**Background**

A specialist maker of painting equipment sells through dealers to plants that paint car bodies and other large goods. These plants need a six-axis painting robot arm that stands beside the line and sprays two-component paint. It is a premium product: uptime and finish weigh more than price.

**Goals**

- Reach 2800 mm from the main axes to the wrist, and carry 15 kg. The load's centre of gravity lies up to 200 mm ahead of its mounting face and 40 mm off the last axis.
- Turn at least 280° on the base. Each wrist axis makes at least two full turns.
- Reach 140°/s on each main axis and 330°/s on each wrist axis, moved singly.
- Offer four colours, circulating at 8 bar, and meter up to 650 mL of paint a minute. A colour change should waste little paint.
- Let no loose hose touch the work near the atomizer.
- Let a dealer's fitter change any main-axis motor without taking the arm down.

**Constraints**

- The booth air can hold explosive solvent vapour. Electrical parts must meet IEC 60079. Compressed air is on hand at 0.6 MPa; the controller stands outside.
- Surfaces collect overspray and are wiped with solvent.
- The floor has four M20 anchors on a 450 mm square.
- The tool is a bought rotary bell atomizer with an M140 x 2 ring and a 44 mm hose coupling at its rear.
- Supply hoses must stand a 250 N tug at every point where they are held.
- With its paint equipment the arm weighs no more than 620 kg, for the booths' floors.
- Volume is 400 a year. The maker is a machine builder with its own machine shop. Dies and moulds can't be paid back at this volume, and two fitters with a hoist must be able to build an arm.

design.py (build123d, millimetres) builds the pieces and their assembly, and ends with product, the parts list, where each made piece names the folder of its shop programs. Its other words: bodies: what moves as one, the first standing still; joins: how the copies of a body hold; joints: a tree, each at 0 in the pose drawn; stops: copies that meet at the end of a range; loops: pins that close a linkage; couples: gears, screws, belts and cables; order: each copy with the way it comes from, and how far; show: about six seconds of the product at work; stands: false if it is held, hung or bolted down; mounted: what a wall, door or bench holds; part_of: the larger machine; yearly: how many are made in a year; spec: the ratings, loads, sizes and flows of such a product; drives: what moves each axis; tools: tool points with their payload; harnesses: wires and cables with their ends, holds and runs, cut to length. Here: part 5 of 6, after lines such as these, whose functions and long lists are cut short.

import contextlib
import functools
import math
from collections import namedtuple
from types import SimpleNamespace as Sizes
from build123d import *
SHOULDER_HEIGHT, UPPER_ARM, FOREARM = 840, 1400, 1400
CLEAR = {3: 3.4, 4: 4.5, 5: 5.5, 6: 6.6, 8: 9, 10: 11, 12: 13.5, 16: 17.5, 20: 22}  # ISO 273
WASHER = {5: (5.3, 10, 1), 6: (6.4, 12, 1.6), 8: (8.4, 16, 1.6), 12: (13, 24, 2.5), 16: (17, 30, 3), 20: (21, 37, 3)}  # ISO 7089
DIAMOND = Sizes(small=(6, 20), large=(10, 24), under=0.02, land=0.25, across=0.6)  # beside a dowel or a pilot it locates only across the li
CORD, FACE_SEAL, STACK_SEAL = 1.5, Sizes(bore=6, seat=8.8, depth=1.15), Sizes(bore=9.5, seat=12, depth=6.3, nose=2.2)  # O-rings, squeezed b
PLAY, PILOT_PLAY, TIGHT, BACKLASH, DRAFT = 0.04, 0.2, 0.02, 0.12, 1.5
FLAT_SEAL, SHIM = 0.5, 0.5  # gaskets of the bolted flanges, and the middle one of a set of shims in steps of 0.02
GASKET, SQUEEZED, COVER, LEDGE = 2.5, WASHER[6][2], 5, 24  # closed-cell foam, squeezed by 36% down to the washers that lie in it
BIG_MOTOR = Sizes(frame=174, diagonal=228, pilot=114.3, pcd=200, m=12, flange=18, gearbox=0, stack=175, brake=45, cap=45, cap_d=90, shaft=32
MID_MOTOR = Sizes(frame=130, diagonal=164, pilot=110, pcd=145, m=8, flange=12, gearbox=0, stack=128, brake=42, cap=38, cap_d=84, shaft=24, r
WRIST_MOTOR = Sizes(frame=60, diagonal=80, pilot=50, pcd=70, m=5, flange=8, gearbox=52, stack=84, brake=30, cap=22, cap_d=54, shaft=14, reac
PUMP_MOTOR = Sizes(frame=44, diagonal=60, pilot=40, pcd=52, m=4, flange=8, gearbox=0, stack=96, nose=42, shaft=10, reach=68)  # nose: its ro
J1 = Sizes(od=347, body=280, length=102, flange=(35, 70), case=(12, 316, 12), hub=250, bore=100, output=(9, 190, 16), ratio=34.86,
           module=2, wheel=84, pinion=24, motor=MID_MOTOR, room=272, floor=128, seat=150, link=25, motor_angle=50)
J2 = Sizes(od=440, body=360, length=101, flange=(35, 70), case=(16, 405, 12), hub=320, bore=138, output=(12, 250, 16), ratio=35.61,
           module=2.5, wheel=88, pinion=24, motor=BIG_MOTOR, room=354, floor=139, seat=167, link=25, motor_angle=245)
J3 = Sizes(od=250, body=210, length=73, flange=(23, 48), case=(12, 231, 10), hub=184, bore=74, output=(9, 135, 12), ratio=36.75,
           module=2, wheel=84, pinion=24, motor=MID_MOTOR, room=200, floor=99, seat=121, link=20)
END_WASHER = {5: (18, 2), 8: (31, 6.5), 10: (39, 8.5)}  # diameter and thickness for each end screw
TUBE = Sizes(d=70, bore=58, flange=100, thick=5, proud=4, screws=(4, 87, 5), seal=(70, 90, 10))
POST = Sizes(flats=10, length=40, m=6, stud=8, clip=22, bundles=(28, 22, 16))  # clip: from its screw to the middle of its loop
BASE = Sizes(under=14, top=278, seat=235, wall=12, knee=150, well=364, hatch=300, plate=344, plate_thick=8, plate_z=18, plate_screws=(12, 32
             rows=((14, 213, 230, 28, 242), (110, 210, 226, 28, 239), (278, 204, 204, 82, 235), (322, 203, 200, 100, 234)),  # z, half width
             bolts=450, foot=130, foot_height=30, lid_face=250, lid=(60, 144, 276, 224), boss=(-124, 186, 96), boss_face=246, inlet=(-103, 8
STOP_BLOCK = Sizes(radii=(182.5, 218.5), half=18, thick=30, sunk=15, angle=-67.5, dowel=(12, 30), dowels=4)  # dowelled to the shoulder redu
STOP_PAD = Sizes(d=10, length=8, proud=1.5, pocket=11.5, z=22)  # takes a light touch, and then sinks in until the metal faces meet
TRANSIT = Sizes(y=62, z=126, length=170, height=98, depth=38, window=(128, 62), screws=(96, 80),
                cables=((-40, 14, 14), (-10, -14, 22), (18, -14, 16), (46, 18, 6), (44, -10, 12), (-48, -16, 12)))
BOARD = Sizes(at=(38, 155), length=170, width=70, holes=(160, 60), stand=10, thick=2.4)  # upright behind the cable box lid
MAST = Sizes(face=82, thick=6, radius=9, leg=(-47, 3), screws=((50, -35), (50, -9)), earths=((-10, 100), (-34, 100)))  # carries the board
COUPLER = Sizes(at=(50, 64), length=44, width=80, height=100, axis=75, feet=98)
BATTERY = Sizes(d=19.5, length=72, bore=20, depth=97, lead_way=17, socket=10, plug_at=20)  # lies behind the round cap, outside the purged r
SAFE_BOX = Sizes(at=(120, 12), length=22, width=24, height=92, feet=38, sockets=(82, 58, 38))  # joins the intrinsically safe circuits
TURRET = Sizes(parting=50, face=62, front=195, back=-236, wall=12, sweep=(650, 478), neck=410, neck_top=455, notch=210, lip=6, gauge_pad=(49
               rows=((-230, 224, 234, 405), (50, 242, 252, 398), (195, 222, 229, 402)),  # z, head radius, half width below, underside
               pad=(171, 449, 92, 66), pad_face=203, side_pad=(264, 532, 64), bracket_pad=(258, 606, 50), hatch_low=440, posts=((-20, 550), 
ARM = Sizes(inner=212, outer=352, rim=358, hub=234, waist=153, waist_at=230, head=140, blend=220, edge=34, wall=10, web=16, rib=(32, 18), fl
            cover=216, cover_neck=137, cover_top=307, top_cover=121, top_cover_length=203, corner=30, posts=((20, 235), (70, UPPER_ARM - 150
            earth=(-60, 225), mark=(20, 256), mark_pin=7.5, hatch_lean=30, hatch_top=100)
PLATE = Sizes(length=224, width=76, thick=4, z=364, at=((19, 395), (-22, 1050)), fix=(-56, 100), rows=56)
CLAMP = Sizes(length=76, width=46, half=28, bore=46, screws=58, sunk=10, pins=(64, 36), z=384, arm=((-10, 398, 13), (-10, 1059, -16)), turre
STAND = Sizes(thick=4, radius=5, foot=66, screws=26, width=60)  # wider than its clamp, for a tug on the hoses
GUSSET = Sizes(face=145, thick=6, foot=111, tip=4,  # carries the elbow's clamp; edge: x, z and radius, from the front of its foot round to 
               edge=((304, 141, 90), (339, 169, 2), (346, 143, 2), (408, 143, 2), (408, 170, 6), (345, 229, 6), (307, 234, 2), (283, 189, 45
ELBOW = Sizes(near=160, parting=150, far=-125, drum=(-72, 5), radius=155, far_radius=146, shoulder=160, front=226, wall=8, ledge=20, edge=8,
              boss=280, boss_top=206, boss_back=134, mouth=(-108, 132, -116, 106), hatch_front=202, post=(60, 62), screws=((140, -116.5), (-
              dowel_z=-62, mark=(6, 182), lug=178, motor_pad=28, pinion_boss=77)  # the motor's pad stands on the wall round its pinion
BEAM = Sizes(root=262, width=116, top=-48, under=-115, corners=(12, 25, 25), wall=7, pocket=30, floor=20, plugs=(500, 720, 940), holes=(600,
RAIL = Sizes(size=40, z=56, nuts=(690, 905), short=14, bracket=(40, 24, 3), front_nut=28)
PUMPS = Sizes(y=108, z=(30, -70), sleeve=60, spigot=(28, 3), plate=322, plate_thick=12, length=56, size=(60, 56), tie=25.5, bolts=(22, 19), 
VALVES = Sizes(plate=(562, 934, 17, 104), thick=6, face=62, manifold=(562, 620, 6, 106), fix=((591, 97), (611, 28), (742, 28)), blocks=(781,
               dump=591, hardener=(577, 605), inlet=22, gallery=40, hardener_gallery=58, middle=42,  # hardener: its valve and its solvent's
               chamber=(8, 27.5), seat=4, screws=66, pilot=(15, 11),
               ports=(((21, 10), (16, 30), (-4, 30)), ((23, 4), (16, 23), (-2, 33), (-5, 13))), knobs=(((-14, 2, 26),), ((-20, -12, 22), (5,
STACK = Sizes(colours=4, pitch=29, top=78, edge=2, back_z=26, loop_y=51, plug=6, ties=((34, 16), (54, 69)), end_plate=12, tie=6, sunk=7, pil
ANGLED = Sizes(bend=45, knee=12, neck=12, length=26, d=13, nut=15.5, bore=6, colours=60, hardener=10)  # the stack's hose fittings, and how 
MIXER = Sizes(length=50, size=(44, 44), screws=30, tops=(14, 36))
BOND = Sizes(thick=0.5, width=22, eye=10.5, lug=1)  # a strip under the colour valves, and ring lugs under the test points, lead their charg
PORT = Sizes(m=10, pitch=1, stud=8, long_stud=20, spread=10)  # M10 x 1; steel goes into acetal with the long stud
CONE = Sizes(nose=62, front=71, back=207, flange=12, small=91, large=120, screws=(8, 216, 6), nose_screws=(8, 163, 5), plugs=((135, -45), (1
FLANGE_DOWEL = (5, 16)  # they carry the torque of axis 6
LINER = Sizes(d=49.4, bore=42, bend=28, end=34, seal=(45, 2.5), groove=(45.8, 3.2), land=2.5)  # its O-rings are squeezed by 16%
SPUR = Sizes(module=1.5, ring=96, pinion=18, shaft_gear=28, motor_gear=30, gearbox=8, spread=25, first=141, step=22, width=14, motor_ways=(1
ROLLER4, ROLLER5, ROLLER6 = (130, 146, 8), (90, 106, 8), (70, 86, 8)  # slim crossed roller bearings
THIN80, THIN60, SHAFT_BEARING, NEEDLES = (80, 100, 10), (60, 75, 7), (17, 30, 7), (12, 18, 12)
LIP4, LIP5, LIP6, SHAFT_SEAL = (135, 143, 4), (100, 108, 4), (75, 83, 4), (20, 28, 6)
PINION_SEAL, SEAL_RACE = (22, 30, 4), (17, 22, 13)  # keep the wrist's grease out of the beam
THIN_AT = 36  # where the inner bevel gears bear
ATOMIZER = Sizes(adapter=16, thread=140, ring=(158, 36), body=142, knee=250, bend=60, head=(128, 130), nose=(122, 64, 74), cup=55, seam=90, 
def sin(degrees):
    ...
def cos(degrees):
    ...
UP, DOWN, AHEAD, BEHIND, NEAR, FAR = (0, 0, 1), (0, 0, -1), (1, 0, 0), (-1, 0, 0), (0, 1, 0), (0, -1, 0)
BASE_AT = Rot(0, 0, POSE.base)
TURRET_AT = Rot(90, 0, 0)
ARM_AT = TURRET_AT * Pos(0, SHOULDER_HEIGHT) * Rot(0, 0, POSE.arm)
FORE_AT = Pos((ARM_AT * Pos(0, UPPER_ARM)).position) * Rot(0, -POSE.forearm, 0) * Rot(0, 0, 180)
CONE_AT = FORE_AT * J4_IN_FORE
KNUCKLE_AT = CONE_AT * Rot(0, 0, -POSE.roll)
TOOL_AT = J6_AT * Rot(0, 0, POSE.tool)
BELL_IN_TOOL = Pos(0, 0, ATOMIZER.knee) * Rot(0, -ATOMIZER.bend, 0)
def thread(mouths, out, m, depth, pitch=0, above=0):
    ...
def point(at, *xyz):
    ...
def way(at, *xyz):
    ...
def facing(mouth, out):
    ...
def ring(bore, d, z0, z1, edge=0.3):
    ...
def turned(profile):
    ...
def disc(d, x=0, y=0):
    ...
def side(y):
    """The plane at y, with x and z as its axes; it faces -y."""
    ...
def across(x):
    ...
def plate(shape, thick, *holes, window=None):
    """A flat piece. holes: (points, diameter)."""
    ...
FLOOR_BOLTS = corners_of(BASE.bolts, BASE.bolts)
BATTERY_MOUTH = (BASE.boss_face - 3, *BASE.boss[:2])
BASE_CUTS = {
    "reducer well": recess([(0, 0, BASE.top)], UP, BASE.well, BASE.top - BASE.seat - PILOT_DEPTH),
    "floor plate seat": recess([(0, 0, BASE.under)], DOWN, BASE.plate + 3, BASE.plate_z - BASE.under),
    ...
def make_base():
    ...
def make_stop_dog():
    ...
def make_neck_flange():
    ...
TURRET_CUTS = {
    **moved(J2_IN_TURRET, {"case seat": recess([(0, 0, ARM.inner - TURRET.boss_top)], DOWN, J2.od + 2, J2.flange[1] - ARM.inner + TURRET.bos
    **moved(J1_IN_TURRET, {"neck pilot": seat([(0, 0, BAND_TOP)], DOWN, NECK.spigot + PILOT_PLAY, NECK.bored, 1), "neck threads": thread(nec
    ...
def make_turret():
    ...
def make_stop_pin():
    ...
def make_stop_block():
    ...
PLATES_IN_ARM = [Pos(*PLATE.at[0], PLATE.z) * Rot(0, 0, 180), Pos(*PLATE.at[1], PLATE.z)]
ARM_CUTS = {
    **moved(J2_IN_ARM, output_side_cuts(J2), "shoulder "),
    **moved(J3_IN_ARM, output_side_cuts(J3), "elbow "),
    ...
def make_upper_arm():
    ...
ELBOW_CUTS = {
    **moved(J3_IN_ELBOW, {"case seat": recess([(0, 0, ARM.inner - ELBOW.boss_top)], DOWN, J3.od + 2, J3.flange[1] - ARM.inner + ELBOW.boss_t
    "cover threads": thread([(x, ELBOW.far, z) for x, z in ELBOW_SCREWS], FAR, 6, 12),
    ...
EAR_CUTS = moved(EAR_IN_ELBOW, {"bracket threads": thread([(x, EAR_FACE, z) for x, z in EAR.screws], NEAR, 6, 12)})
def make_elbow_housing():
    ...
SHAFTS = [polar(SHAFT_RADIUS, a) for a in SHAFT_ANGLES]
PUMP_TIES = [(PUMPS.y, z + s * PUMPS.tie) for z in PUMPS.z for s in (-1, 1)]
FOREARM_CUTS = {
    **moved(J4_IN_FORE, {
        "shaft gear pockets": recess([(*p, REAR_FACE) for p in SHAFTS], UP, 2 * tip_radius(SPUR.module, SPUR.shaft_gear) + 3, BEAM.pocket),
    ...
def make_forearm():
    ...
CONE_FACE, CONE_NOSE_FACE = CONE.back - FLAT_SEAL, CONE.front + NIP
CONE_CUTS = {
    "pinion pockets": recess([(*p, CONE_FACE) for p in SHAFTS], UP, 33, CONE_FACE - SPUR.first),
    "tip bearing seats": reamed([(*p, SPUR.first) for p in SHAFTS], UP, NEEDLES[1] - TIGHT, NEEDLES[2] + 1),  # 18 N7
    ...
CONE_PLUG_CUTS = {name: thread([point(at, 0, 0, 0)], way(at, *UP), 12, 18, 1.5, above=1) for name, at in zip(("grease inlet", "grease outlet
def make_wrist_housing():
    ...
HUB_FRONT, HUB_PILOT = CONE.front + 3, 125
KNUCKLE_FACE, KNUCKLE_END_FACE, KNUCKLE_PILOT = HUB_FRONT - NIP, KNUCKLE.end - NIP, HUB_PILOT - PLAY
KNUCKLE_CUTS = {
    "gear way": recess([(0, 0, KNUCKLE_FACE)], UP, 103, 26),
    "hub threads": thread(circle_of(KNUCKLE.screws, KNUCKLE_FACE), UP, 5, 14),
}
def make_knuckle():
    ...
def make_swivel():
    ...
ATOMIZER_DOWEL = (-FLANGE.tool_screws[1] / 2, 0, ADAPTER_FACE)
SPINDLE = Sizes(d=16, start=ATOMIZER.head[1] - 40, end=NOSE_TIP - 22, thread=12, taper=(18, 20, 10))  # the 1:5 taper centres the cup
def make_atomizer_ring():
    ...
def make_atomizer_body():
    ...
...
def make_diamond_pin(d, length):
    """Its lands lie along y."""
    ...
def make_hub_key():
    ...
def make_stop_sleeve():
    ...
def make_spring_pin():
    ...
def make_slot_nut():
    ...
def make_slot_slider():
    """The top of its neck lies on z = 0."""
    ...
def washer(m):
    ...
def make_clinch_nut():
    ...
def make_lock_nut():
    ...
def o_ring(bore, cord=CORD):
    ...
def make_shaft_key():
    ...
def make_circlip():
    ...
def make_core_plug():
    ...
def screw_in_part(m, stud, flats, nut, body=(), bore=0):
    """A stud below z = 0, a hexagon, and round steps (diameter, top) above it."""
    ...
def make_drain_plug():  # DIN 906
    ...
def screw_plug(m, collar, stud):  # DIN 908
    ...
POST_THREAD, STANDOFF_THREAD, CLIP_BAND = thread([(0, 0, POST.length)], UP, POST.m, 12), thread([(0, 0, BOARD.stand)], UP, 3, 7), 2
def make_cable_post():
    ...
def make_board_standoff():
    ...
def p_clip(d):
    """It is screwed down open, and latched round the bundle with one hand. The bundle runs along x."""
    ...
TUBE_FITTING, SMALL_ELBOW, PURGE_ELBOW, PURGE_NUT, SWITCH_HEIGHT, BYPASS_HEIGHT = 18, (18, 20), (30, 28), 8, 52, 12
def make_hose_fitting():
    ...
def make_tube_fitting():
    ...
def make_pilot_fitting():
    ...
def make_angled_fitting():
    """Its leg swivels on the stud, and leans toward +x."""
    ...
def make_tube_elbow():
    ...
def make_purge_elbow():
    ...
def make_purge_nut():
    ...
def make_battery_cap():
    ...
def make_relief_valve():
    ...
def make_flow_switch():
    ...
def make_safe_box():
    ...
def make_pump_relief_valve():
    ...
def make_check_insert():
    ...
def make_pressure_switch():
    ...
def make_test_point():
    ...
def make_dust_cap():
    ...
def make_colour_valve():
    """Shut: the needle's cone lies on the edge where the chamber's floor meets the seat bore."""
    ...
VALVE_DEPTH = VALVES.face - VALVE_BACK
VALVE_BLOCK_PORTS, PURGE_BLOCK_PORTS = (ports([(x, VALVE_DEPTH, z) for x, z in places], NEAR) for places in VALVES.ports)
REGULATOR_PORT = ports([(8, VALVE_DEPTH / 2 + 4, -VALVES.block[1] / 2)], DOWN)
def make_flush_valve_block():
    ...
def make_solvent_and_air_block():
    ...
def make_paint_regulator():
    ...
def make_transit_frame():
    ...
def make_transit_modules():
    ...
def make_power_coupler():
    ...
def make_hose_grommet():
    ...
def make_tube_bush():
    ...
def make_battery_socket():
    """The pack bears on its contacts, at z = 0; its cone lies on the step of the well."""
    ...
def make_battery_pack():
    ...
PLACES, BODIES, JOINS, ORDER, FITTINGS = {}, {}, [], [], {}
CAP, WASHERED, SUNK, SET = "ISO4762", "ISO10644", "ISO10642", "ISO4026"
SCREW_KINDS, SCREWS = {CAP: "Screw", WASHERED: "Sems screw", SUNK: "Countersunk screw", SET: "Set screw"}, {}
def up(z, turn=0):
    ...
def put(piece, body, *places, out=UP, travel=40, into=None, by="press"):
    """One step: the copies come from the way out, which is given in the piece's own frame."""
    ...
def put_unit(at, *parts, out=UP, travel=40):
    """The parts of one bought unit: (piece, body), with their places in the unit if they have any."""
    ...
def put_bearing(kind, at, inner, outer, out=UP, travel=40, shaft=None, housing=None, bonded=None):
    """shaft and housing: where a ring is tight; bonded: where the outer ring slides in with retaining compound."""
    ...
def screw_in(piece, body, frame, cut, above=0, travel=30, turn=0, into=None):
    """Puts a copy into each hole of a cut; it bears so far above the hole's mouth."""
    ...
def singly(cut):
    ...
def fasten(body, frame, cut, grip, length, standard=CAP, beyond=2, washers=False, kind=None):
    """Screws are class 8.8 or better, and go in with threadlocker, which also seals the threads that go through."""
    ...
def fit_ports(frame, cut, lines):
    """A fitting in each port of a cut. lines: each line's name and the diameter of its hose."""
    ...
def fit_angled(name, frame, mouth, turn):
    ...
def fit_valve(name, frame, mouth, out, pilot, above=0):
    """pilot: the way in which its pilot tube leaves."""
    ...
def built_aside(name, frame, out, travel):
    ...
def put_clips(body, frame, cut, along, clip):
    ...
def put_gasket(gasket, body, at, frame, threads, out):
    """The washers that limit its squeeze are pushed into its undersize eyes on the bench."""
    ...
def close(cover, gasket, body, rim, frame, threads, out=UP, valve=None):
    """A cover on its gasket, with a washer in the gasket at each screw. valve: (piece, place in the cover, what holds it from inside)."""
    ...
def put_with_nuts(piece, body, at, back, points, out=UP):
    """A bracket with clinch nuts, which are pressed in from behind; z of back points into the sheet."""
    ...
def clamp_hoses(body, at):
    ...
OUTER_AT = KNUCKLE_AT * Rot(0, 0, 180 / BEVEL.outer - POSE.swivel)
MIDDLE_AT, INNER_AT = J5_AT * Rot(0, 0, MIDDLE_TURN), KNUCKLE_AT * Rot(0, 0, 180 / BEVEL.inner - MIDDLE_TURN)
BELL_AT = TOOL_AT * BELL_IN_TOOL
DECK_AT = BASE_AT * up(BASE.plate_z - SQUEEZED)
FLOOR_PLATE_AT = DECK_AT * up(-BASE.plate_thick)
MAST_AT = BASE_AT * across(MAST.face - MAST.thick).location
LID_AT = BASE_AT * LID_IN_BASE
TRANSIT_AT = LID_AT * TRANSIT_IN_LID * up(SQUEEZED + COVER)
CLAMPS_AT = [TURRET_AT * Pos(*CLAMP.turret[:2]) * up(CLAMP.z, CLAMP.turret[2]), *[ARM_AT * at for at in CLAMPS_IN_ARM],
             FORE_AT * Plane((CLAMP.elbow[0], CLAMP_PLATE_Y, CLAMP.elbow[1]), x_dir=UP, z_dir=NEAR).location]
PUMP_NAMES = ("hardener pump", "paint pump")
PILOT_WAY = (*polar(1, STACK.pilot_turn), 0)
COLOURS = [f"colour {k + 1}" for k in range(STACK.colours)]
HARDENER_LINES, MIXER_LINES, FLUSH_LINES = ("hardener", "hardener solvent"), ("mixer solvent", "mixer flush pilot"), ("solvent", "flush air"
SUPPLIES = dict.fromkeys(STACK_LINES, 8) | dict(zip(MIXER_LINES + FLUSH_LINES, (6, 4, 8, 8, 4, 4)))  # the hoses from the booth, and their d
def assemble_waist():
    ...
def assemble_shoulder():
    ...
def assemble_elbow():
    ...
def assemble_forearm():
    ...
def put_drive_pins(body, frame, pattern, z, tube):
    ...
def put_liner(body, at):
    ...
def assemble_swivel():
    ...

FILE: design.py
def assemble_wrist():
    """Each thin bearing is pressed home by one ring on the bench, and its other ring then slides into place."""
    put("Wrist gasket", "forearm", CONE_AT * up(CONE_FACE), out=DOWN, travel=100)
    with built_aside("wrist", CONE_AT, DOWN, 100):
        housing = put("Wrist housing", "forearm", CONE_AT)
        for port in CONE_PLUG_CUTS.values():
            screw_in("Wrist grease plug", "forearm", CONE_AT, port, 1)
        put("Needle bearing", "forearm", *[CONE_AT * Pos(*p, SPUR.first - NEEDLES[2]) for p in SHAFTS], travel=80, into=housing)
        put_bearing("Roll bearing", CONE_AT * up(CONE.front), "knuckle", "forearm", DOWN, shaft="Roll hub-1", bonded=housing)  # the hub's screws draw it in against the knuckle
        seal_ring = put("Nose ring", "forearm", CONE_AT, out=DOWN)
        fasten("forearm", CONE_AT, CONE_CUTS["nose threads"], CONE_NOSE_FACE - CONE.nose, 20, SUNK)
        put("Roll seal", "forearm", CONE_AT * up(CONE.nose), out=DOWN, into=seal_ring)
        put("Knuckle", "knuckle", KNUCKLE_AT, out=DOWN)
        with built_aside("bevel tubes", CONE_AT, UP, 250):
            outer = put("Outer bevel tube", "outer tube", OUTER_AT)
            put("Outer bevel shim", "outer tube", KNUCKLE_AT * up(HUB_FRONT - SHIM), travel=100)
            put_bearing("Outer tube bearing", KNUCKLE_AT * up(HUB_FRONT), "outer tube", "knuckle", travel=100, shaft=outer, bonded="Roll hub-1")
            put_drive_pins("outer tube", OUTER_AT, OUTER_PINS, OUTER_END, outer)
            with built_aside("inner tube", CONE_AT, DOWN, 190):
                inner = put("Inner bevel tube", "inner tube", INNER_AT)
                put_bearing("Inner tube bearing", KNUCKLE_AT * up(THIN_AT), "inner tube", "outer tube", travel=165, shaft=inner, bonded=outer)
                put_drive_pins("inner tube", INNER_AT, INNER_PINS, INNER_END, inner)
            put_liner("knuckle", KNUCKLE_AT)
        hub = put("Roll hub", "knuckle", KNUCKLE_AT, travel=150)
        fasten("knuckle", KNUCKLE_AT, KNUCKLE_CUTS["hub threads"], HUB_FLANGE - KNUCKLE_FACE, 25)
        put_bearing("Outer tube bearing", KNUCKLE_AT * up(RINGS[0][1] - THIN80[2]), "outer tube", "knuckle", travel=70, shaft=outer, bonded=hub)
        with built_aside("swivel ring gear", CONE_AT, UP, 70):  # this bearing is tight in the gear, and floats on the tube
            gear = put("Swivel ring gear", "swivel gear", OUTER_AT)
            put_bearing("Inner tube bearing", KNUCKLE_AT * up(BETWEEN_RINGS - THIN60[2]), "inner tube", "swivel gear", housing=gear)
        with built_aside("twist ring gear", CONE_AT, UP, 60):
            gear = put("Twist ring gear", "twist gear", INNER_AT)
            put_bearing("Inner tube bearing", KNUCKLE_AT * up(CONE.back), "twist gear", "forearm", shaft=gear)
        assemble_swivel()
    fasten("forearm", CONE_AT, CONE_CUTS["forearm threads"], CONE.flange + FLAT_SEAL, 25, kind="Cover screw")


def assemble_atomizer():
    with built_aside("atomizer adapter", TOOL_AT, UP, 40):
        adapter = put("Atomizer adapter", "flange", TOOL_AT)
        put("Diamond pin", "flange", TOOL_AT * Pos(ATOMIZER_DOWEL) * up(-10), into=adapter)
    fasten("flange", TOOL_AT, TOOL_FLANGE_CUTS["tool threads"], ATOMIZER.adapter - 5.5, 20)
    put_unit(TOOL_AT, ("Atomizer ring", "flange"), ("Atomizer body", "flange"), ("Atomizer nose", "flange", BELL_IN_TOOL), ("Turbine rotor", "bell", BELL_IN_TOOL))
    put_unit(BELL_AT * up(SPINDLE.end), ("Bell cup", "bell"), ("Splash plate", "bell"))


def fit_pump_block(piece, at, cuts):
    name = put(piece, "forearm", at)
    put("Block bush", "forearm", *[at * facing((0, *p), AHEAD) for p in PUMP_BOLTS], travel=110)
    for seats in (cut for title, cut in cuts.items() if "seal seats" in title):
        screw_in("Face O-ring", "forearm", at, seats, -FACE_SEAL.depth / 2, into=name)


def assemble_paint_gear():
    put("Pump sleeve", "forearm", *[FORE_AT * Pos(0, PUMPS.y, z) * across(BEAM.root).location for z in PUMPS.z])
    put("Pump plate", "forearm", FORE_AT, out=AHEAD)
    fasten("forearm", FORE_AT, thread([(BEAM.root, *p) for p in PUMP_TIES], AHEAD, 5, 14), PUMP_PLATE_BOX[1][0] - 5.5 - BEAM.root, 80)
    for name, z in zip(PUMP_NAMES, PUMPS.z):
        put_unit(FORE_AT * Pos(0, PUMPS.y, z) * across(PUMP_PLATE_BOX[1][0]).location, ("Gear pump", "forearm"), ("Pump shaft", name), travel=100)
    hardener_at, paint_at = (FORE_AT * Pos(PUMP_FRONT, PUMPS.y, z) for z in PUMPS.z)
    with built_aside("hardener block", FORE_AT, AHEAD, 40):
        fit_pump_block("Hardener block", hardener_at, HARDENER_BLOCK_CUTS)
        screw_in("Tube elbow", "forearm", hardener_at, HARDENER_BLOCK_CUTS["inlet"], turn=90)
        screw_in("Pump relief valve", "forearm", hardener_at, HARDENER_BLOCK_CUTS["relief thread"], travel=35)
    put("Pump stay", "forearm", FORE_AT * side(BEAM.width / 2 + STAY_THICK).location, out=DOWN, travel=100)
    fasten("forearm", FORE_AT, FOREARM_CUTS["stay threads"], STAY_THICK, 10)
    with built_aside("paint block", FORE_AT, AHEAD, 120):
        fit_pump_block("Paint block", paint_at, PAINT_BLOCK_CUTS)
        put("Check insert", "forearm", paint_at * facing((PUMPS.blocks[1] - 2, 0, PORT.spread), AHEAD), into="Paint block-1")
    for k, cut in enumerate(singly(PUMP_PLATE_CUTS["pump threads"])):
        fasten("forearm", FORE_AT, cut, PUMPS.length + BUSH.length, 100, beyond=PUMPS.blocks[k // 2] - 32)
    fasten("forearm", paint_at, PAINT_BLOCK_CUTS["stay thread"], STAY_THICK, 16)
    screw_in("Pump relief valve", "forearm", paint_at, PAINT_BLOCK_CUTS["relief thread"], travel=35)
    mixer_at = paint_at * Pos(PUMPS.blocks[1], 0)
    put("Mixer block", "forearm", mixer_at, out=AHEAD)
    fasten("forearm", paint_at, PAINT_BLOCK_CUTS["mixer threads"], MIXER.length, 65, washers=True)
    screw_in("Tube elbow", "forearm", hardener_at, HARDENER_BLOCK_CUTS["outlet"], turn=110)
    screw_in("Tube elbow", "forearm", paint_at, PAINT_BLOCK_CUTS["flush port"], turn=40)
    for at, cut in ((hardener_at, HARDENER_BLOCK_CUTS["test port"]), (paint_at, PAINT_BLOCK_CUTS["test port"])):
        nipple = screw_in("Test point", "forearm", at, cut, BOND.lug)
        put("Dust cap", "forearm", PLACES["Test point"][-1], into=nipple)
    screw_in("Earth screw", "forearm", FORE_AT, PUMP_PLATE_CUTS["earth threads"], BOND.lug)
    hardener_inlet, outlet = singly(MIXER_CUTS["hardener inlet and outlet"])
    screw_in("Check valve", "forearm", mixer_at, hardener_inlet)
    fit_ports(mixer_at, outlet, [("mixer out", 6)])
    fit_ports(mixer_at, MIXER_CUTS["paint inlet"], [("paint pump in", 6)])
    plate_at = FORE_AT * side(VALVE_BACK).location
    put("Valve plate", "forearm", plate_at, out=DOWN)
    fasten("forearm", FORE_AT, thread([(x, VALVE_BACK, RAIL.z) for x in RAIL.nuts], NEAR, 6, 16), 0, 16, SUNK)
    modules = dict(zip(COLOURS, [FORE_AT * Pos(x, 0) for x in MODULES]))
    with built_aside("colour changer", FORE_AT, NEAR, 30):
        manifold = put("Colour manifold", "forearm", FORE_AT)
        fit_valve("dump", FORE_AT, DUMP_VALVE[0], DOWN, BEHIND)
        for name, mouth in zip(HARDENER_LINES, HARDENER_VALVES):
            fit_valve(name, FORE_AT, mouth, UP, PILOT_WAY)
        fit_ports(FORE_AT, MANIFOLD_CUTS["outlets"], [("hardener out", 6), ("dump", 8)])
        screw_in("Face O-ring", "forearm", FORE_AT, MANIFOLD_CUTS["seal seat"], -FACE_SEAL.depth / 2, into=manifold)
        for at in modules.values():
            module = put("Colour module", "forearm", at, out=AHEAD)
            screw_in("Gallery plug", "forearm", at, MODULE_CUTS["loop plug"])
            screw_in("Face O-ring", "forearm", at, MODULE_CUTS["seal seat"], -FACE_SEAL.depth / 2, into=module)
        last = put("Stack end plate", "forearm", FORE_AT, out=AHEAD)
        fasten("forearm", FORE_AT, MANIFOLD_CUTS["tie threads"], STACK_FRONT - STACK.sunk - STACK_REAR, 130)
        put("Colour earth strip", "forearm", FORE_AT * up(STACK.top))
        fasten("forearm", FORE_AT, END_PLATE_CUTS["earth thread"], BOND.thick, 6)
        for name, at in modules.items():
            fit_valve(name, at, *MODULE_CUTS["colour valve threads"].mouths, UP, PILOT_WAY, BOND.thick)
        for k, (piece, x) in enumerate(zip(("Flush valve block", "Solvent and air block", "Paint regulator"), (*VALVES.blocks, VALVES.regulator))):
            put("Stack O-ring", "forearm", FORE_AT * facing(*gallery_at(STACK_FRONT + k * VALVES.block[0] - STACK_SEAL.depth + 1), AHEAD), into=last)
            last = put(piece, "forearm", FORE_AT * Pos(x, VALVE_BACK, VALVES.z), out=AHEAD)
    fasten("forearm", FORE_AT, thread([(x, VALVE_BACK, z) for x, z in (*VALVES.fix, *BLOCK_SCREWS)], NEAR, 5, 6), VALVE_DEPTH, 45, washers=True)
    for name, mouth in zip(HARDENER_LINES[::-1], MANIFOLD_INLETS[::-1]):
        fit_angled(name, FORE_AT, mouth, ANGLED.hardener)
    for line, mouth in zip(("{}", "{} return"), MODULE_PORTS):
        for name, at in modules.items():
            fit_angled(line.format(name), at, mouth, ANGLED.colours)
    fit_ports(PLACES["Flush valve block"][0], VALVE_BLOCK_PORTS, [*[(name, SUPPLIES[name]) for name in MIXER_LINES], ("mixer flush out", 6)])
    fit_ports(PLACES["Solvent and air block"][0], PURGE_BLOCK_PORTS, [(name, SUPPLIES[name]) for name in FLUSH_LINES])
    fit_ports(PLACES["Paint regulator"][0], REGULATOR_PORT, [("regulator out", 6)])


def assemble_hose_clamps():
    put_with_nuts("Turret bracket", "turret", ANGLE_AT, CLAMPS_AT[0] * up(-ANGLE_THICK), CLAMP_SCREWS, AHEAD)
    fasten("turret", TURRET_AT, TURRET_CUTS["bracket threads"], ANGLE_THICK, 16)
    clamp_hoses("turret", CLAMPS_AT[0])
    for at, clamp in zip(PLATES_IN_ARM, CLAMPS_AT[1:3]):
        put_with_nuts("Arm plate", "upper arm", ARM_AT * at, clamp * up(PLATE.z - CLAMP.z), STAND_SCREWS)
    fasten("upper arm", ARM_AT, ARM_CUTS["plate threads"], PLATE.thick, 16)
    for at in CLAMPS_AT[1:3]:
        put_with_nuts("Clamp stand", "upper arm", at * up(-STAND.thick), at * up(-STAND.thick), CLAMP_SCREWS)
        fasten("upper arm", at, thread([(*p, -STAND_DROP) for p in STAND_SCREWS], UP, 6, 12), 0, 12)
        clamp_hoses("upper arm", at)
    carrier_back = CLAMPS_AT[3] * up(-PLATE.thick)
    put_with_nuts("Elbow bracket", "forearm", FORE_AT * GUSSET_IN_ELBOW, carrier_back * up(-GUSSET.thick), [(z - CLAMP.elbow[1], x - CLAMP.elbow[0]) for x, z in CARRIER_SCREWS], NEAR)
    fasten("forearm", FORE_AT, EAR_CUTS["bracket threads"], GUSSET.thick, 16, SUNK)
    put_with_nuts("Clamp carrier", "forearm", FORE_AT * side(CLAMP_PLATE_Y).location, carrier_back, CLAMP_SCREWS, DOWN)
    fasten("forearm", FORE_AT, thread([(x, CLAMP_PLATE_Y, z) for x, z in CARRIER_SCREWS], NEAR, 6, 14), 0, 16)
    clamp_hoses("forearm", CLAMPS_AT[3])


def assemble_electrics():
    put_gasket("Floor gasket", "base", DECK_AT * up((SQUEEZED - GASKET) / 2), BASE_AT, BASE_CUTS["floor plate threads"], DOWN)
    mast = board_mast_sheet().cuts
    with built_aside("floor plate", BASE_AT, DOWN, 200):
        put("Floor plate", "base", FLOOR_PLATE_AT)
        screw_in("Pressure switch", "base", FLOOR_PLATE_AT, FLOOR_PLATE_CUTS["pressure switch"])
        put("Safe circuit box", "base", DECK_AT * Pos(*SAFE_BOX.at))
        fasten("base", FLOOR_PLATE_AT, FLOOR_PLATE_CUTS["safe box"], 5, 12)
        for clip, cut in zip(("Large cable clip", "Small cable clip"), singly(FLOOR_PLATE_CUTS["posts"])):
            put_clips("base", FLOOR_PLATE_AT, cut, BEHIND, clip)
        put("Board mast", "base", MAST_AT, out=NEAR)
        fasten("base", FLOOR_PLATE_AT, FLOOR_PLATE_CUTS["mast"], MAST.thick, 14)
        put("Power coupler", "base", DECK_AT * Pos(*COUPLER.at))
        fasten("base", FLOOR_PLATE_AT, FLOOR_PLATE_CUTS["coupler"], 5, 12)
    fasten("base", BASE_AT, BASE_CUTS["floor plate threads"], SQUEEZED + BASE.plate_thick, 20)
    screw_in("Earth screw", "base", MAST_AT, mast["earths"], 1, 180)  # these and the board go in and out through the cable box
    screw_in("Board standoff", "base", MAST_AT, mast["standoffs"], travel=180)
    put("Encoder board", "base", MAST_AT * Pos(*BOARD.at) * up(MAST.thick + BOARD.stand, 180), travel=180)
    fasten("base", MAST_AT, mast["standoffs"], BOARD.stand + BOARD.thick, 8)
    contacts = BASE_AT * facing(BATTERY_MOUTH, AHEAD) * up(BATTERY.socket - BATTERY.depth)
    put("Battery socket", "base", contacts, travel=120, into="Base-1", by="glue")
    put("Battery pack", "base", contacts, travel=100)
    screw_in("Battery cap", "base", BASE_AT, BASE_CUTS["plug thread"])
    put_unit(BASE_AT * facing(BASE_CUTS["inlet thread"].mouths[0], AHEAD) * up(0, 110), ("Purge elbow", "base"), ("Purge nut", "base"), travel=30)


def assemble_covers():
    close("Cable box lid", "Lid gasket", "base", LID_AT, BASE_AT, BASE_CUTS["lid threads"])
    put_unit(TRANSIT_AT, ("Transit frame", "base"), ("Transit modules", "base"))
    fasten("base", LID_AT * up(SQUEEZED), LID_CUTS["frame threads"], TRANSIT.depth, 45, kind="Cover screw")
    close("Shoulder cover", "Shoulder gasket", "upper arm", ARM_AT * up(ARM.rim), ARM_AT, ARM_CUTS["shoulder cover threads"])
    close("Top cover", "Top gasket", "upper arm", ARM_AT * Pos(0, UPPER_ARM, ARM.rim), ARM_AT, ARM_CUTS["top cover threads"])
    close("Turret cover", "Turret gasket", "turret", TURRET_AT * up(TURRET.back), TURRET_AT, TURRET_CUTS["cover threads"], DOWN, ("Relief valve", RELIEF.turret, "Lock nut"))
    close("Elbow cover", "Elbow gasket", "forearm", FORE_AT * side(ELBOW.far).location, FORE_AT, ELBOW_CUTS["cover threads"], valve=("Purge vent", RELIEF.elbow, "Flow switch"))
    for p in FLOOR_BOLTS:
        put("Washer M20", "base", BASE_AT * Pos(*p, BASE.foot_height))
        put("Floor bolt", "base", BASE_AT * Pos(*p, BASE.foot_height + WASHER[20][2]), travel=70)


assemble_waist()
assemble_shoulder()
assemble_elbow()
assemble_forearm()
assemble_wrist()
assemble_paint_gear()
assemble_hose_clamps()
assemble_atomizer()
assemble_electrics()
assemble_covers()


def copies(piece, shape):
    return [at * shape for at in PLACES[piece]]


def screws(piece):
    return copies(piece, make_screw(*SCREWS[piece]))


if __name__ == "__main__":
    assembly = Compound(children=[
        *copies("Base", make_base()),  # Base
        *copies("Stop buffer", make_stop_buffer()),  # Stop buffer

        *copies("Joint dowel", make_diamond_pin(*DIAMOND.large)),  # Joint dowel
        *copies("Stop dog", make_stop_dog()),  # Stop dog
        *copies("Stop block", make_stop_block()),  # Stop block
        *copies("Stop dowel", pin(STOP_BLOCK.dowel[0] + TIGHT / 2, STOP_BLOCK.dowel[1])),  # Stop dowel
        *copies("Stop pad", plate(disc(STOP_PAD.d), STOP_PAD.length)),  # Stop pad
        *copies("Stop pin", make_stop_pin()),  # Stop pin
        *copies("Stop sleeve", make_stop_sleeve()),  # Stop sleeve
        *copies("Neck flange", make_neck_flange()),  # Neck flange
        *copies("Tube seal", lip_seal(TUBE.seal)),  # Tube seal
        *copies("Waist reducer case", reducer_case(J1)),  # Waist reducer case
        *copies("Waist main bearing", reducer_bearing(J1)),  # Waist main bearing
        *copies("Waist reducer output", reducer_output(J1)),  # Waist reducer output
        *copies("Waist sun gear", make_sun_gear()),  # Waist sun gear
        *copies("Centre wheel", make_centre_wheel()),  # Centre wheel
        *copies("Axis motor stator", stator(MID_MOTOR)),  # Axis motor stator
        *copies("Axis motor brake", brake(MID_MOTOR)),  # Axis motor brake
        *copies("Axis motor encoder", encoder(MID_MOTOR)),  # Axis motor encoder
        *copies("Axis motor rotor", rotor(MID_MOTOR)),  # Axis motor rotor
        *copies("Motor pinion", make_motor_pinion()),  # Motor pinion
        *copies("Pinion washer", make_pinion_washer()),  # Pinion washer
        *copies("Grease plug", screw_plug(10, 14, 8)),  # Grease plug
        *copies("Drain plug", make_drain_plug()),  # Drain plug
        *copies("Turret", make_turret()),  # Turret
        *copies("Cable post", make_cable_post()),  # Cable post
        *copies("Large cable clip", p_clip(POST.bundles[0])),  # Large cable clip
        *copies("Waist cable tube", make_waist_cable_tube()),  # Waist cable tube
        *copies("Tube bush", make_tube_bush()),  # Tube bush
        *copies("Shoulder reducer case", reducer_case(J2)),  # Shoulder reducer case
        *copies("Shoulder main bearing", reducer_bearing(J2)),  # Shoulder main bearing
        *copies("Shoulder reducer output", reducer_output(J2)),  # Shoulder reducer output
        *copies("Shoulder sun gear", make_sun_gear()),  # Shoulder sun gear
        *copies("Shoulder wheel", make_shoulder_wheel()),  # Shoulder wheel
        *copies("Shoulder motor stator", stator(BIG_MOTOR)),  # Shoulder motor stator
        *copies("Shoulder motor brake", brake(BIG_MOTOR)),  # Shoulder motor brake
        *copies("Shoulder motor encoder", encoder(BIG_MOTOR)),  # Shoulder motor encoder
        *copies("Shoulder motor rotor", rotor(BIG_MOTOR)),  # Shoulder motor rotor
        *copies("Shoulder pinion", make_shoulder_pinion()),  # Shoulder pinion
        *copies("Shoulder pinion washer", make_shoulder_pinion_washer()),  # Shoulder pinion washer
        *copies("Upper arm", make_upper_arm()),  # Upper arm
        *copies("Cable clip", p_clip(POST.bundles[1])),  # Cable clip
        *copies("Small cable clip", p_clip(POST.bundles[2])),  # Small cable clip
        *copies("Earth screw", make_screw(CAP, 6, 8)),  # Earth screw
        *copies("Drive pin", pin(PIN.d + TIGHT / 2, PIN.length)),  # Drive pin
        *copies("Zero mark", make_zero_mark()),  # Zero mark
        *copies("Shoulder cable tube", make_shoulder_cable_tube()),  # Shoulder cable tube
        *copies("Elbow housing", make_elbow_housing()),  # Elbow housing
        *copies("Elbow reducer case", reducer_case(J3)),  # Elbow reducer case
        *copies("Elbow main bearing", reducer_bearing(J3)),  # Elbow main bearing
        *copies("Elbow reducer output", reducer_output(J3)),  # Elbow reducer output
        *copies("Elbow sun gear", make_sun_gear()),  # Elbow sun gear
        *copies("Elbow cable tube", make_elbow_cable_tube()),  # Elbow cable tube
        *copies("Forearm", make_forearm()),  # Forearm
        *copies("Forearm gasket", make_forearm_gasket()),  # Forearm gasket
        *copies("Wrist gasket", make_wrist_gasket()),  # Wrist gasket
        *copies("Pump O-ring", o_ring(PUMP_MOTOR.pilot)),  # Pump O-ring
        *copies("Core plug", make_core_plug()),  # Core plug
        *copies("Dowel", pin(6, 20)),  # Dowel
        *copies("Diamond pin", make_diamond_pin(*DIAMOND.small)),  # Diamond pin
        *copies("Conduit collar", make_conduit_collar()),  # Conduit collar
        *copies("Conduit", make_conduit()),  # Conduit
        *copies("Conduit bracket", make_conduit_bracket()),  # Conduit bracket
        *copies("Hose grommet", make_hose_grommet()),  # Hose grommet
        *copies("Drive tube", make_drive_tube()),  # Drive tube
        *copies("Roll pinion shaft", make_roll_pinion_shaft()),  # Roll pinion shaft
        *copies("Swivel pinion shaft", make_swivel_pinion_shaft()),  # Swivel pinion shaft
        *copies("Twist pinion shaft", make_twist_pinion_shaft()),  # Twist pinion shaft
        *copies("Gear shaft", make_gear_shaft()),  # Gear shaft
        *copies("Spring pin", make_spring_pin()),  # Spring pin
        *copies("Shaft bearing inner ring", inner_ring(SHAFT_BEARING)),  # Shaft bearing inner ring
        *copies("Shaft bearing outer ring", outer_ring(SHAFT_BEARING)),  # Shaft bearing outer ring
        *copies("Shaft seal", lip_seal(SHAFT_SEAL)),  # Shaft seal
        *copies("Pinion seal", lip_seal(PINION_SEAL)),  # Pinion seal
        *copies("Seal race", turned(ring(*SEAL_RACE[:2], 0, SEAL_RACE[2], 0.5))),  # Seal race
        *copies("Shaft key", make_shaft_key()),  # Shaft key
        *copies("Needle bearing", make_needle_bearing()),  # Needle bearing
        *copies("Shaft gear", make_shaft_gear()),  # Shaft gear
        *copies("Circlip", make_circlip()),  # Circlip
        *copies("Thrust washer", make_thrust_washer()),  # Thrust washer
        *copies("Motor plate", make_motor_plate()),  # Motor plate
        *copies("Tail bearing", make_tail_bearing()),  # Tail bearing
        *copies("Wrist gearbox", make_wrist_gearbox()),  # Wrist gearbox
        *copies("Wrist motor stator", stator(WRIST_MOTOR)),  # Wrist motor stator
        *copies("Wrist motor brake", brake(WRIST_MOTOR)),  # Wrist motor brake
        *copies("Wrist motor encoder", encoder(WRIST_MOTOR)),  # Wrist motor encoder
        *copies("Wrist gearbox output", make_wrist_gearbox_output()),  # Wrist gearbox output
        *copies("Wrist motor rotor", rotor(WRIST_MOTOR)),  # Wrist motor rotor
        *copies("Motor gear", make_motor_gear()),  # Motor gear
        *copies("Gear spacer", make_gear_spacer()),  # Gear spacer
        *copies("End washer", plate(disc(END_WASHER[5][0]), END_WASHER[5][1], window=disc(CLEAR[5]))),  # End washer
        *copies("Pump motor", make_pump_motor()),  # Pump motor
        *copies("Pump motor shaft", make_pump_motor_shaft()),  # Pump motor shaft
        *copies("Pump coupling", make_pump_coupling()),  # Pump coupling
        *copies("Rail", make_rail()),  # Rail
        *copies("Rail bracket", make_rail_bracket()),  # Rail bracket
        *copies("Sealing washer", plate(disc(14), 1, window=disc(8.2))),  # Sealing washer
        *copies("Slot nut", make_slot_nut()),  # Slot nut
        *copies("Slot slider", make_slot_slider()),  # Slot slider
        *copies("Wrist housing", make_wrist_housing()),  # Wrist housing
        *copies("Wrist grease plug", screw_plug(12, 17, 12)),  # Wrist grease plug
        *copies("Roll bearing inner ring", inner_ring(ROLLER4)),  # Roll bearing inner ring
        *copies("Roll bearing outer ring", outer_ring(ROLLER4)),  # Roll bearing outer ring
        *copies("Nose ring", make_nose_ring()),  # Nose ring
        *copies("Roll seal", lip_seal(LIP4)),  # Roll seal
        *copies("Knuckle", make_knuckle()),  # Knuckle
        *copies("Swivel hub", make_swivel_hub()),  # Swivel hub
        *copies("Inner tube bearing inner ring", inner_ring(THIN60)),  # Inner tube bearing inner ring
        *copies("Inner tube bearing outer ring", outer_ring(THIN60)),  # Inner tube bearing outer ring
        *copies("Middle bevel", make_middle_bevel()),  # Middle bevel
        *copies("Middle bevel shim", make_middle_bevel_shim()),  # Middle bevel shim
        *copies("Outer bevel shim", make_outer_bevel_shim()),  # Outer bevel shim
        *copies("Bevel sleeve", make_bevel_sleeve()),  # Bevel sleeve
        *copies("Hose liner", make_hose_liner()),  # Hose liner
        *copies("Liner O-ring", o_ring(*LINER.seal)),  # Liner O-ring
        *copies("Hub key", make_hub_key()),  # Hub key
        *copies("Swivel nut", make_swivel_nut()),  # Swivel nut
        *copies("Flange dowel", pin(*FLANGE_DOWEL)),  # Flange dowel
        *copies("Swivel bearing inner ring", inner_ring(ROLLER5)),  # Swivel bearing inner ring
        *copies("Swivel bearing outer ring", outer_ring(ROLLER5)),  # Swivel bearing outer ring
        *copies("Swivel ring", make_swivel_ring()),  # Swivel ring
        *copies("Swivel seal", lip_seal(LIP5)),  # Swivel seal
        *copies("Swivel", make_swivel()),  # Swivel
        *copies("Flange bevel", make_flange_bevel()),  # Flange bevel
        *copies("Flange bearing inner ring", inner_ring(ROLLER6)),  # Flange bearing inner ring
        *copies("Flange bearing outer ring", outer_ring(ROLLER6)),  # Flange bearing outer ring
        *copies("Flange ring", make_flange_ring()),  # Flange ring
        *copies("Flange seal", lip_seal(LIP6)),  # Flange seal
        *copies("Tool flange", make_tool_flange()),  # Tool flange
        *copies("Outer bevel tube", make_outer_bevel_tube()),  # Outer bevel tube
        *copies("Inner bevel tube", make_inner_bevel_tube()),  # Inner bevel tube
        *copies("Roll hub", make_roll_hub()),  # Roll hub
        *copies("Outer tube bearing inner ring", inner_ring(THIN80)),  # Outer tube bearing inner ring
        *copies("Outer tube bearing outer ring", outer_ring(THIN80)),  # Outer tube bearing outer ring
        *copies("Swivel ring gear", make_swivel_ring_gear()),  # Swivel ring gear
        *copies("Twist ring gear", make_twist_ring_gear()),  # Twist ring gear
        *copies("Pump sleeve", make_pump_sleeve()),  # Pump sleeve
        *copies("Pump plate", make_pump_plate()),  # Pump plate
        *copies("Gear pump", make_gear_pump()),  # Gear pump
        *copies("Pump shaft", make_pump_shaft()),  # Pump shaft
        *copies("Hardener block", make_hardener_block()),  # Hardener block
        *copies("Block bush", make_block_bush()),  # Block bush
        *copies("Face O-ring", o_ring(FACE_SEAL.bore)),  # Face O-ring
        *copies("Tube elbow", make_tube_elbow()),  # Tube elbow
        *copies("Pump stay", make_pump_stay()),  # Pump stay
        *copies("Paint block", make_paint_block()),  # Paint block
        *copies("Mixer block", make_mixer_block()),  # Mixer block
        *copies("Test point", make_test_point()),  # Test point
        *copies("Dust cap", make_dust_cap()),  # Dust cap
        *copies("Check valve", make_tube_fitting()),  # Check valve
        *copies("Check insert", make_check_insert()),  # Check insert
        *copies("Pump relief valve", make_pump_relief_valve()),  # Pump relief valve
        *copies("Gallery plug", screw_in_part(STACK.plug, 6, 10, 5)),  # Gallery plug
        *copies("Tube fitting", make_tube_fitting()),  # Tube fitting
        *copies("Valve plate", make_valve_plate()),  # Valve plate
        *copies("Colour manifold", make_colour_manifold()),  # Colour manifold
        *copies("Colour valve", make_colour_valve()),  # Colour valve
        *copies("Colour earth strip", make_colour_earth_strip()),  # Colour earth strip
        *copies("Colour module", make_colour_module()),  # Colour module
        *copies("Stack end plate", make_stack_end_plate()),  # Stack end plate
        *copies("Angled fitting", make_angled_fitting()),  # Angled fitting
        *copies("Hose fitting", make_hose_fitting()),  # Hose fitting
        *copies("Stack O-ring", o_ring(STACK_SEAL.bore)),  # Stack O-ring
        *copies("Flush valve block", make_flush_valve_block()),  # Flush valve block
        *copies("Solvent and air block", make_solvent_and_air_block()),  # Solvent and air block
        *copies("Pilot fitting", make_pilot_fitting()),  # Pilot fitting
        *copies("Paint regulator", make_paint_regulator()),  # Paint regulator
        *copies("Turret bracket", make_turret_bracket()),  # Turret bracket
        *copies("Clinch nut", make_clinch_nut()),  # Clinch nut
        *copies("Clamp half", make_clamp_half()),  # Clamp half
        *copies("Arm plate", make_arm_plate()),  # Arm plate
        *copies("Clamp stand", make_clamp_stand()),  # Clamp stand
        *copies("Elbow bracket", make_elbow_bracket()),  # Elbow bracket
        *copies("Clamp carrier", make_clamp_carrier()),  # Clamp carrier
        *copies("Atomizer adapter", make_atomizer_adapter()),  # Atomizer adapter
        *copies("Atomizer ring", make_atomizer_ring()),  # Atomizer ring
        *copies("Atomizer body", make_atomizer_body()),  # Atomizer body
        *copies("Atomizer nose", make_atomizer_nose()),  # Atomizer nose
        *copies("Turbine rotor", make_turbine_rotor()),  # Turbine rotor
        *copies("Bell cup", make_bell_cup()),  # Bell cup
        *copies("Splash plate", make_splash_plate()),  # Splash plate
        *copies("Floor gasket", make_floor_gasket()),  # Floor gasket
        *copies("Washer M6", washer(6)),  # Washer M6
        *copies("Floor plate", make_floor_plate()),  # Floor plate
        *copies("Pressure switch", make_pressure_switch()),  # Pressure switch
        *copies("Flow switch", make_flow_switch()),  # Flow switch
        *copies("Safe circuit box", make_safe_box()),  # Safe circuit box
        *copies("Board mast", make_board_mast()),  # Board mast
        *copies("Power coupler", make_power_coupler()),  # Power coupler
        *copies("Board standoff", make_board_standoff()),  # Board standoff
        *copies("Encoder board", make_encoder_board()),  # Encoder board
        *copies("Battery pack", make_battery_pack()),  # Battery pack
        *copies("Battery socket", make_battery_socket()),  # Battery socket
        *copies("Battery cap", make_battery_cap()),  # Battery cap
        *copies("Purge elbow", make_purge_elbow()),  # Purge elbow
        *copies("Purge nut", make_purge_nut()),  # Purge nut
        *copies("Lid gasket", make_lid_gasket()),  # Lid gasket
        *copies("Cable box lid", make_cable_box_lid()),  # Cable box lid
        *copies("Transit frame", make_transit_frame()),  # Transit frame
        *copies("Transit modules", make_transit_modules()),  # Transit modules
        *copies("Shoulder gasket", make_shoulder_gasket()),  # Shoulder gasket
        *copies("Shoulder cover", make_shoulder_cover()),  # Shoulder cover
        *copies("Top gasket", make_top_gasket()),  # Top gasket
        *copies("Top cover", make_top_cover()),  # Top cover
        *copies("Turret gasket", make_turret_gasket()),  # Turret gasket
        *copies("Turret cover", make_turret_cover()),  # Turret cover
        *copies("Relief valve", make_relief_valve()),  # Relief valve
        *copies("Lock nut", make_lock_nut()),  # Lock nut
        *copies("Elbow gasket", make_elbow_gasket()),  # Elbow gasket
        *copies("Elbow cover", make_elbow_cover()),  # Elbow cover
        *copies("Purge vent", make_relief_valve()),  # Purge vent
        *copies("Washer M20", washer(20)),  # Washer M20
        *copies("Floor bolt", make_screw(CAP, 20, BASE.foot_height + WASHER[20][2])),  # Floor bolt
        *screws("Countersunk screw M4x16"),  # Countersunk screw M4x16
        *screws("Countersunk screw M5x20"),  # Countersunk screw M5x20
        *screws("Countersunk screw M6x16"),  # Countersunk screw M6x16
        *screws("Countersunk screw M6x20"),  # Countersunk screw M6x20
        *screws("Countersunk screw M8x25"),  # Countersunk screw M8x25
        *screws("Countersunk screw M10x30"),  # Countersunk screw M10x30
        *screws("Cover screw M5x45"),  # Cover screw M5x45
        *screws("Cover screw M6x16"),  # Cover screw M6x16
        *screws("Cover screw M6x25"),  # Cover screw M6x25
        *screws("Set screw M6x6"),  # Set screw M6x6
        *screws("Screw M3x6"),  # Screw M3x6
        *screws("Screw M3x8"),  # Screw M3x8
        *screws("Screw M4x12"),  # Screw M4x12
        *screws("Screw M4x16"),  # Screw M4x16
        *screws("Screw M4x20"),  # Screw M4x20
        *screws("Screw M5x12"),  # Screw M5x12
        *screws("Screw M5x16"),  # Screw M5x16
        *screws("Screw M5x20"),  # Screw M5x20
        *screws("Screw M5x25"),  # Screw M5x25
        *screws("Screw M5x80"),  # Screw M5x80
        *screws("Screw M6x10"),  # Screw M6x10
        *screws("Screw M6x12"),  # Screw M6x12
        *screws("Screw M6x14"),  # Screw M6x14
        *screws("Screw M6x16"),  # Screw M6x16
        *screws("Screw M6x20"),  # Screw M6x20
        *screws("Screw M6x55"),  # Screw M6x55
        *screws("Screw M6x100"),  # Screw M6x100
        *screws("Screw M6x130"),  # Screw M6x130
        *screws("Screw M8x16"),  # Screw M8x16
        *screws("Screw M8x25"),  # Screw M8x25
        *screws("Screw M8x30"),  # Screw M8x30
        *screws("Screw M8x50"),  # Screw M8x50
        *screws("Screw M10x30"),  # Screw M10x30
        *screws("Screw M10x40"),  # Screw M10x40
        *screws("Screw M10x50"),  # Screw M10x50
        *screws("Screw M12x35"),  # Screw M12x35
        *screws("Screw M12x55"),  # Screw M12x55
        *screws("Screw M12x70"),  # Screw M12x70
        *screws("Screw M16x50"),  # Screw M16x50
        *screws("Sems screw M5x45"),  # Sems screw M5x45
        *screws("Sems screw M5x65"),  # Sems screw M5x65
        *screws("Sems screw M8x45"),  # Sems screw M8x45
        *screws("Sems screw M12x35"),  # Sems screw M12x35
        *screws("Sems screw M16x50"),  # Sems screw M16x50
    ])

# ---------------------------------------------------------------- cables and hoses
# The controller stands in a cabinet of its own, outside the booth. Its rails, and what they feed:
#   200 V three-phase from one servo amplifier a motor: waist and elbow 11 A, shoulder 32 A, wrist 3.5 A, pumps 1 A; motor cables, coupler, arm harness
#   90 V from the brake unit: 0.4 A for each of the six spring-applied brakes; brake cable, coupler, arm harness
#   24 V 0.6 A, on once the arm is purged: signal cable to the encoder board, which fuses it and makes 5 V for the eight encoders
#   12 V 10 mA through two safety barriers, always on: blue screened cables and a box of their own, to the pressure switch and the flow switch
#   24 V 1 A from the high-voltage controller: along the hoses to the atomizer's cascade
#   6 V from the battery pack: keeps the encoders' counts. Its well is sealed off, so it is changed with the arm purged and the 24 V on
# Breakers and fuses of these rails are in the cabinet. Its stop button, or a loss of purge pressure, opens the amplifiers' contactors, the brake rail and the cascade's.
# The site's earth lands on the board mast, and a wire of its own goes on to the upper arm; turret and forearm are earthed through their motors.
# Pump plate and valve plate are bolted to the forearm's bare metal. Two leads earth the test points there, and a strip the valves of the plastic colour modules.
CLAMP_AXIS, TAIL = CLAMP.z + CLAMP.half, 263
# Through the three joints the cables lie loose and greased, so that each twists on its own, and they are clipped untwisted at the middle of the travel.
# Each motor has one torsion cable for its phases and its brake; only the shoulder's 10 mm2 phases are single cores, to stay supple.
TWIST = (540, 360)  # what signal and motor cables are rated for, in degrees a metre each way
MOTOR_CABLE, BRAKE_CABLE = {2.5: 8, 0.75: 6, 0.5: 4.5}, 4  # across, by the phases' mm2: thin-wall cores in a PUR jacket
CLIP_HOLDS = {"Large cable clip": ("turret low", "turret high", "base"), "Cable clip": ("arm low", "arm high", "elbow"), "Small cable clip": ("board",)}
MOTOR_WIRES = dict(zip(SERVOS, ((2.5, 11), (10, 32), (2.5, 11), *[(0.75, 3.5)] * 3, *[(0.5, 1)] * 2)))  # mm2, amps
PHASES, BRAKE_WIRES = (("U", "red"), ("V", "white"), ("W", "black"), ("PE", "green-yellow")), (("BRAKE1", "brown"), ("BRAKE2", "blue"))
POWER = [(servo, pin + 1, f"{servo}_{net}", colour, *(MOTOR_WIRES[servo] if pin < 4 else (0.5, 0.4)))
         for k, servo in enumerate(SERVOS) for pin, (net, colour) in enumerate(PHASES + (BRAKE_WIRES if k < 6 else ()))]


def via(frame, *points):
    return [point(frame, *p) for p in points]


def end(piece, k, by, p, out, **more):
    at = PLACES[piece][k - 1]
    return {"on": f"{piece}-{k}", "by": by, "at": point(at, *p), "out": way(at, *out), **more}


def open_end(frame, p, out, body):
    return {"by": "open", "at": point(frame, *p), "out": way(frame, *out), "body": body}


def hold(frame, p, along, **how):
    return {**how, "at": point(frame, *p), "along": way(frame, *along)}


def covered(cover, *run):
    return {"via": list(run), "cover": cover} if cover else list(run)


def board_plug(reference, **more):
    return {"board": "Encoder board-1", "ref": reference, **more}


def coupler_hood(sense):
    return end("Power coupler", 1, "heavy-duty 44", (sense * COUPLER.length / 2, 0, COUPLER.axis), (sense, 0, 0), row=way(BASE_AT, *NEAR), amps=40, mm2=10, keyed="pins on one side, sockets on the other")


def earth_end(k, out):
    return end("Earth screw", k, "ring M6", (0, 0, -1), UP, row=way(PLACES["Earth screw"][k - 1], *UP)) | {"out": out}


def fitting_end(line):
    piece, k, mouth = FITTINGS[line]
    return end(piece, k, "fitting", point(mouth, 0, 0, 0), way(mouth, *UP))


def safe_box_plug(k):
    return end("Safe circuit box", 1, ("M12 5", "M8 3", "M8 4")[k], (SAFE_BOX.length / 2, 0, SAFE_BOX.sockets[k]), AHEAD)


def safe_cable(start, finish, d, *switches, rating=""):
    """Its screen is earthed at the barriers."""
    cores = [*[(f"{switch}_{pole}", colour) for switch in switches for pole, colour in (("FEED", "brown"), ("RETURN", "white"))], ("SAFE_SCREEN", "grey")]
    return {"kind": f"blue {len(cores)}x{'0.75 armoured' if len(switches) > 1 else '0.25'} screened robot cable{rating}", "d": d, "from": start, "to": finish,
            "cores": [[net, str(k + 1), str(k + 1), colour, 0.01] for k, (net, colour) in enumerate(cores)]}


def elbow_end(k):
    return end("Tube elbow", k, "fitting", (SMALL_ELBOW[1], 0, SMALL_ELBOW[0]), AHEAD)


def hose(start, finish, d, stuff="PFA", use=""):
    return {"kind": f"white {stuff} hose {d}x{d - 2} {use}".strip(), "d": d, "from": start, "to": finish}


def tube(name, start, length, points, finish):
    return {"name": name, "ends": {"a": start, "b": finish}, "runs": [["a", length, *points, "b"]], "cables": [hose("a", "b", 6)]}


def arm_harness():
    motors = (("Axis motor stator", 1, MID_MOTOR), ("Shoulder motor stator", 1, BIG_MOTOR), ("Axis motor stator", 2, MID_MOTOR), *[("Wrist motor stator", k, WRIST_MOTOR) for k in (1, 2, 3)])
    ends = {"coupler": coupler_hood(-1), "arm earth": earth_end(1, way(ARM_AT, *NEAR)), "base earth": earth_end(5, way(BASE_AT, *FAR))}
    for servo, (piece, k, motor) in zip(SERVOS, motors):
        for part, socket, plug in zip(("brake", "encoder"), motor_sockets(motor), ("Mini-Fit 2x3", "Micro-Fit 2x3") if motor.gearbox else ("M40 6" if motor is BIG_MOTOR else "M23 6", "M12 8")):
            ends[f"{servo} {'power' if part == 'brake' else part}"] = end(piece.replace("stator", part), k, plug, *socket, keyed="axis label and lead length")
    for k, servo in enumerate(SERVOS[6:]):
        for name, p, plug in zip(("power", "encoder"), PUMP_SOCKETS, ("Micro-Fit 2x2", "Micro-Fit 2x3")):
            ends[f"{servo} {name}"] = end("Pump motor", k + 1, plug, p, BEHIND, keyed="axis label and lead length")
    ends |= {f"{servo} board": board_plug(f"J{k + 1}", keyed="axis label and lead length") for k, servo in enumerate(SERVOS)}
    ends |= {"safe box": safe_box_plug(2), "flow switch": end("Flow switch", 1, "M8 4", (0, 0, FLOW_SWITCH.length), UP)}
    holds = {name: hold(PLACES[piece][k], (0, POST.clip, d / 2 + CLIP_BAND - 0.5), AHEAD, by=f"{piece}-{k + 1}")
             for (piece, names), d in zip(CLIP_HOLDS.items(), POST.bundles) for k, name in enumerate(names)}
    frames = {"turret low": TURRET_AT, "turret high": TURRET_AT, "elbow": FORE_AT}
    branches = {
        "turret low": {
            "WAIST power": (265, (-10, 575, 12), (-55, 598, 18), (-92, 570, 0), (-75, 540, -35)),
            "WAIST encoder": (205, (-8, 570, 10), (-40, 598, 5), (-48, 585, -32))},
        "turret high": {
            "SHOULDER power": (345, (150, 845, -40), (180, 835, -105), (185, 775, -145), (150, 745, -152)),
            "SHOULDER encoder": (430, (155, 850, -50), (185, 815, -130), (150, 735, -190), (80, 718, -197))},
        "elbow": {
            "ELBOW power": (290, (105, 15, 95), (105, -35, 120), (40, -58, 128), (-15, -58, 118)),
            "ELBOW encoder": (365, (115, 10, 92), (115, -60, 112), (40, -92, 118), (-35, -96, 102)),
            "ROLL power": (240, (115, 10, 80), (120, -45, 70), (80, -72, 50)),
            "ROLL encoder": (296, (112, 12, 88), (115, -48, 88), (60, -72, 70), (39, -72, 35)),
            "SWIVEL power": (180, (110, 20, 80), (120, 0, 58), (80, -8, 46)),
            "SWIVEL encoder": (282, (110, 20, 88), (105, -10, 96), (55, -18, 88), (38, -10, 45)),
            "TWIST power": (170, (110, 28, 80), (120, 48, 56), (82, 54, 44)),
            "TWIST encoder": (276, (105, 28, 92), (105, 55, 125), (52, 62, 115), (36, 56, 60)),
            "flow switch": (215, (110, 36, 92), (152, 34, 112), (172, 0, 112), (162, -32, 102)),
            "HARDENER power": (160, (110, 36, 88), (146, 66, 96)),
            "HARDENER encoder": (150, (100, 36, 88), (126, 64, 98)),
            "PAINT power": (578, (120, 10, 88), (150, -70, 50), (150, -112, 0), (150, -112, -75), (150, -60, -110), (150, 30, -100)),
            "PAINT encoder": (563, (110, 10, 88), (130, -70, 50), (130, -112, 0), (130, -112, -75), (130, -60, -110), (130, 30, -100))},
    }
    runs = [["coupler", 165, *via(BASE_AT, (-85, 62, 86), (-115, 32, 76)), "base"],
            *[[f"{servo} board", 325 - 15 * k, *via(BASE_AT, (145, 76 - 17 * k, 128), (142, -85, 102), (95, -102, 72)), "board"] for k, servo in enumerate(SERVOS)],
            ["safe box", 250, *via(BASE_AT, (192, -12, 54), (188, -62, 54), (145, -98, 60), (95, -102, 64)), "board"],
            ["base earth", 100, *via(BASE_AT, (92, -85, 88)), "board"],
            covered("ties", "board", 295, *via(BASE_AT, (-70, -92, 66), (-125, -45, 66)), "base"),
            ["arm low", 165, *via(ARM_AT, (-28, 295, 268)), "arm earth"],
            ["base", 550, *via(BASE_AT, (-18, 0, 88), (0, 0, 140), (0, 0, 500)), "turret low"],
            covered("ties", "turret low", 305, *via(TURRET_AT, (28, 606, 0), (85, 650, 5), (132, 720, -10)), "turret high"),
            ["turret high", 1020, *via(TURRET_AT, (135, 865, -25), (108, 925, -80), (55, 915, -125), (10, 862, -110), (0, 840, -60)),
             *via(ARM_AT, (0, 0, 280), (0, 22, 325), (0, 75, 335), (0, 150, 305)), "arm low"],
            covered("ties", "arm low", 1040, "arm high"),
            ["arm high", 865, *via(ARM_AT, (38, 1305, 312), (16, 1355, 338), (3, 1390, 322), (0, 1400, 285)),
             *via(FORE_AT, (3, -50, 0), (3, -88, 22), (0, -98, 62), (-8, -68, 98), (-14, -15, 100), (5, 28, 88)), "elbow"],
            *[covered("braid" if name == "SHOULDER power" else None, start, length, *via(frames[start], *points), name) for start, group in branches.items() for name, (length, *points) in group.items()]]
    wires, cables = [["PE", "base earth.1", "arm earth.1", "4 mm2 PTFE flex green-yellow"]], []
    for servo, (phase, _) in MOTOR_WIRES.items():
        cores = [[net, str(k + 1), str(pin), f"{colour} {size} mm2", 0 if pin == 4 else amps] for k, (motor, pin, net, colour, size, amps) in enumerate(POWER) if motor == servo]
        kind, d = f"4x{phase}" + " and 2x0.5" * (len(cores) > 4), MOTOR_CABLE.get(phase)
        if not d:
            wires += [[net, f"coupler.{contact}", f"{servo} power.{pin}", f"{phase} mm2 PTFE flex 600 V {colour} torsion wire for {TWIST[1]} degrees a metre", amps]
                      for (net, contact, pin, _, amps), (_, colour) in zip(cores, PHASES)]
            kind, d, cores = "2x0.5", BRAKE_CABLE, cores[len(PHASES):]
        cables.append({"kind": f"{kind} robot cable 600 V for {TWIST[1]} degrees of twist a metre", "d": d, "from": "coupler", "to": f"{servo} power", "cores": cores})
    cables += [{"kind": "6x0.14 screened twisted-pair robot cable for {} degrees of twist a metre".format(TWIST[0]), "d": 4, "from": f"{servo} board", "to": f"{servo} encoder",
               "cores": [[net, str(k + 1), str(k + 1), colour, 0.08 if k < 2 else 0.01] for k, (net, colour) in enumerate(zip(nets, ("red", "black", "orange", "white", "violet", "grey")))]}
              for servo, nets in ENCODER_NETS.items()] + [safe_cable("safe box", "flow switch", 4, "FLOW", rating=f" for {TWIST[0]} degrees of twist a metre")]
    return {"name": "Arm", "after": "Screw M3x8-1", "ends": ends, "holds": holds, "runs": runs, "wires": wires, "cables": cables}


def outside_cable(k):
    """Its open end, its hold in the cable transit, and a point between them."""
    x, y, _ = TRANSIT.cables[k]
    return (open_end(TRANSIT_AT, (x, y - 66, 270), (0, sin(25), -cos(25)), "base"), hold(TRANSIT_AT, (x, y, TRANSIT.depth / 2), UP, by="Transit modules-1", after="Transit modules-1"),
            point(TRANSIT_AT, x, y - 15, 150))
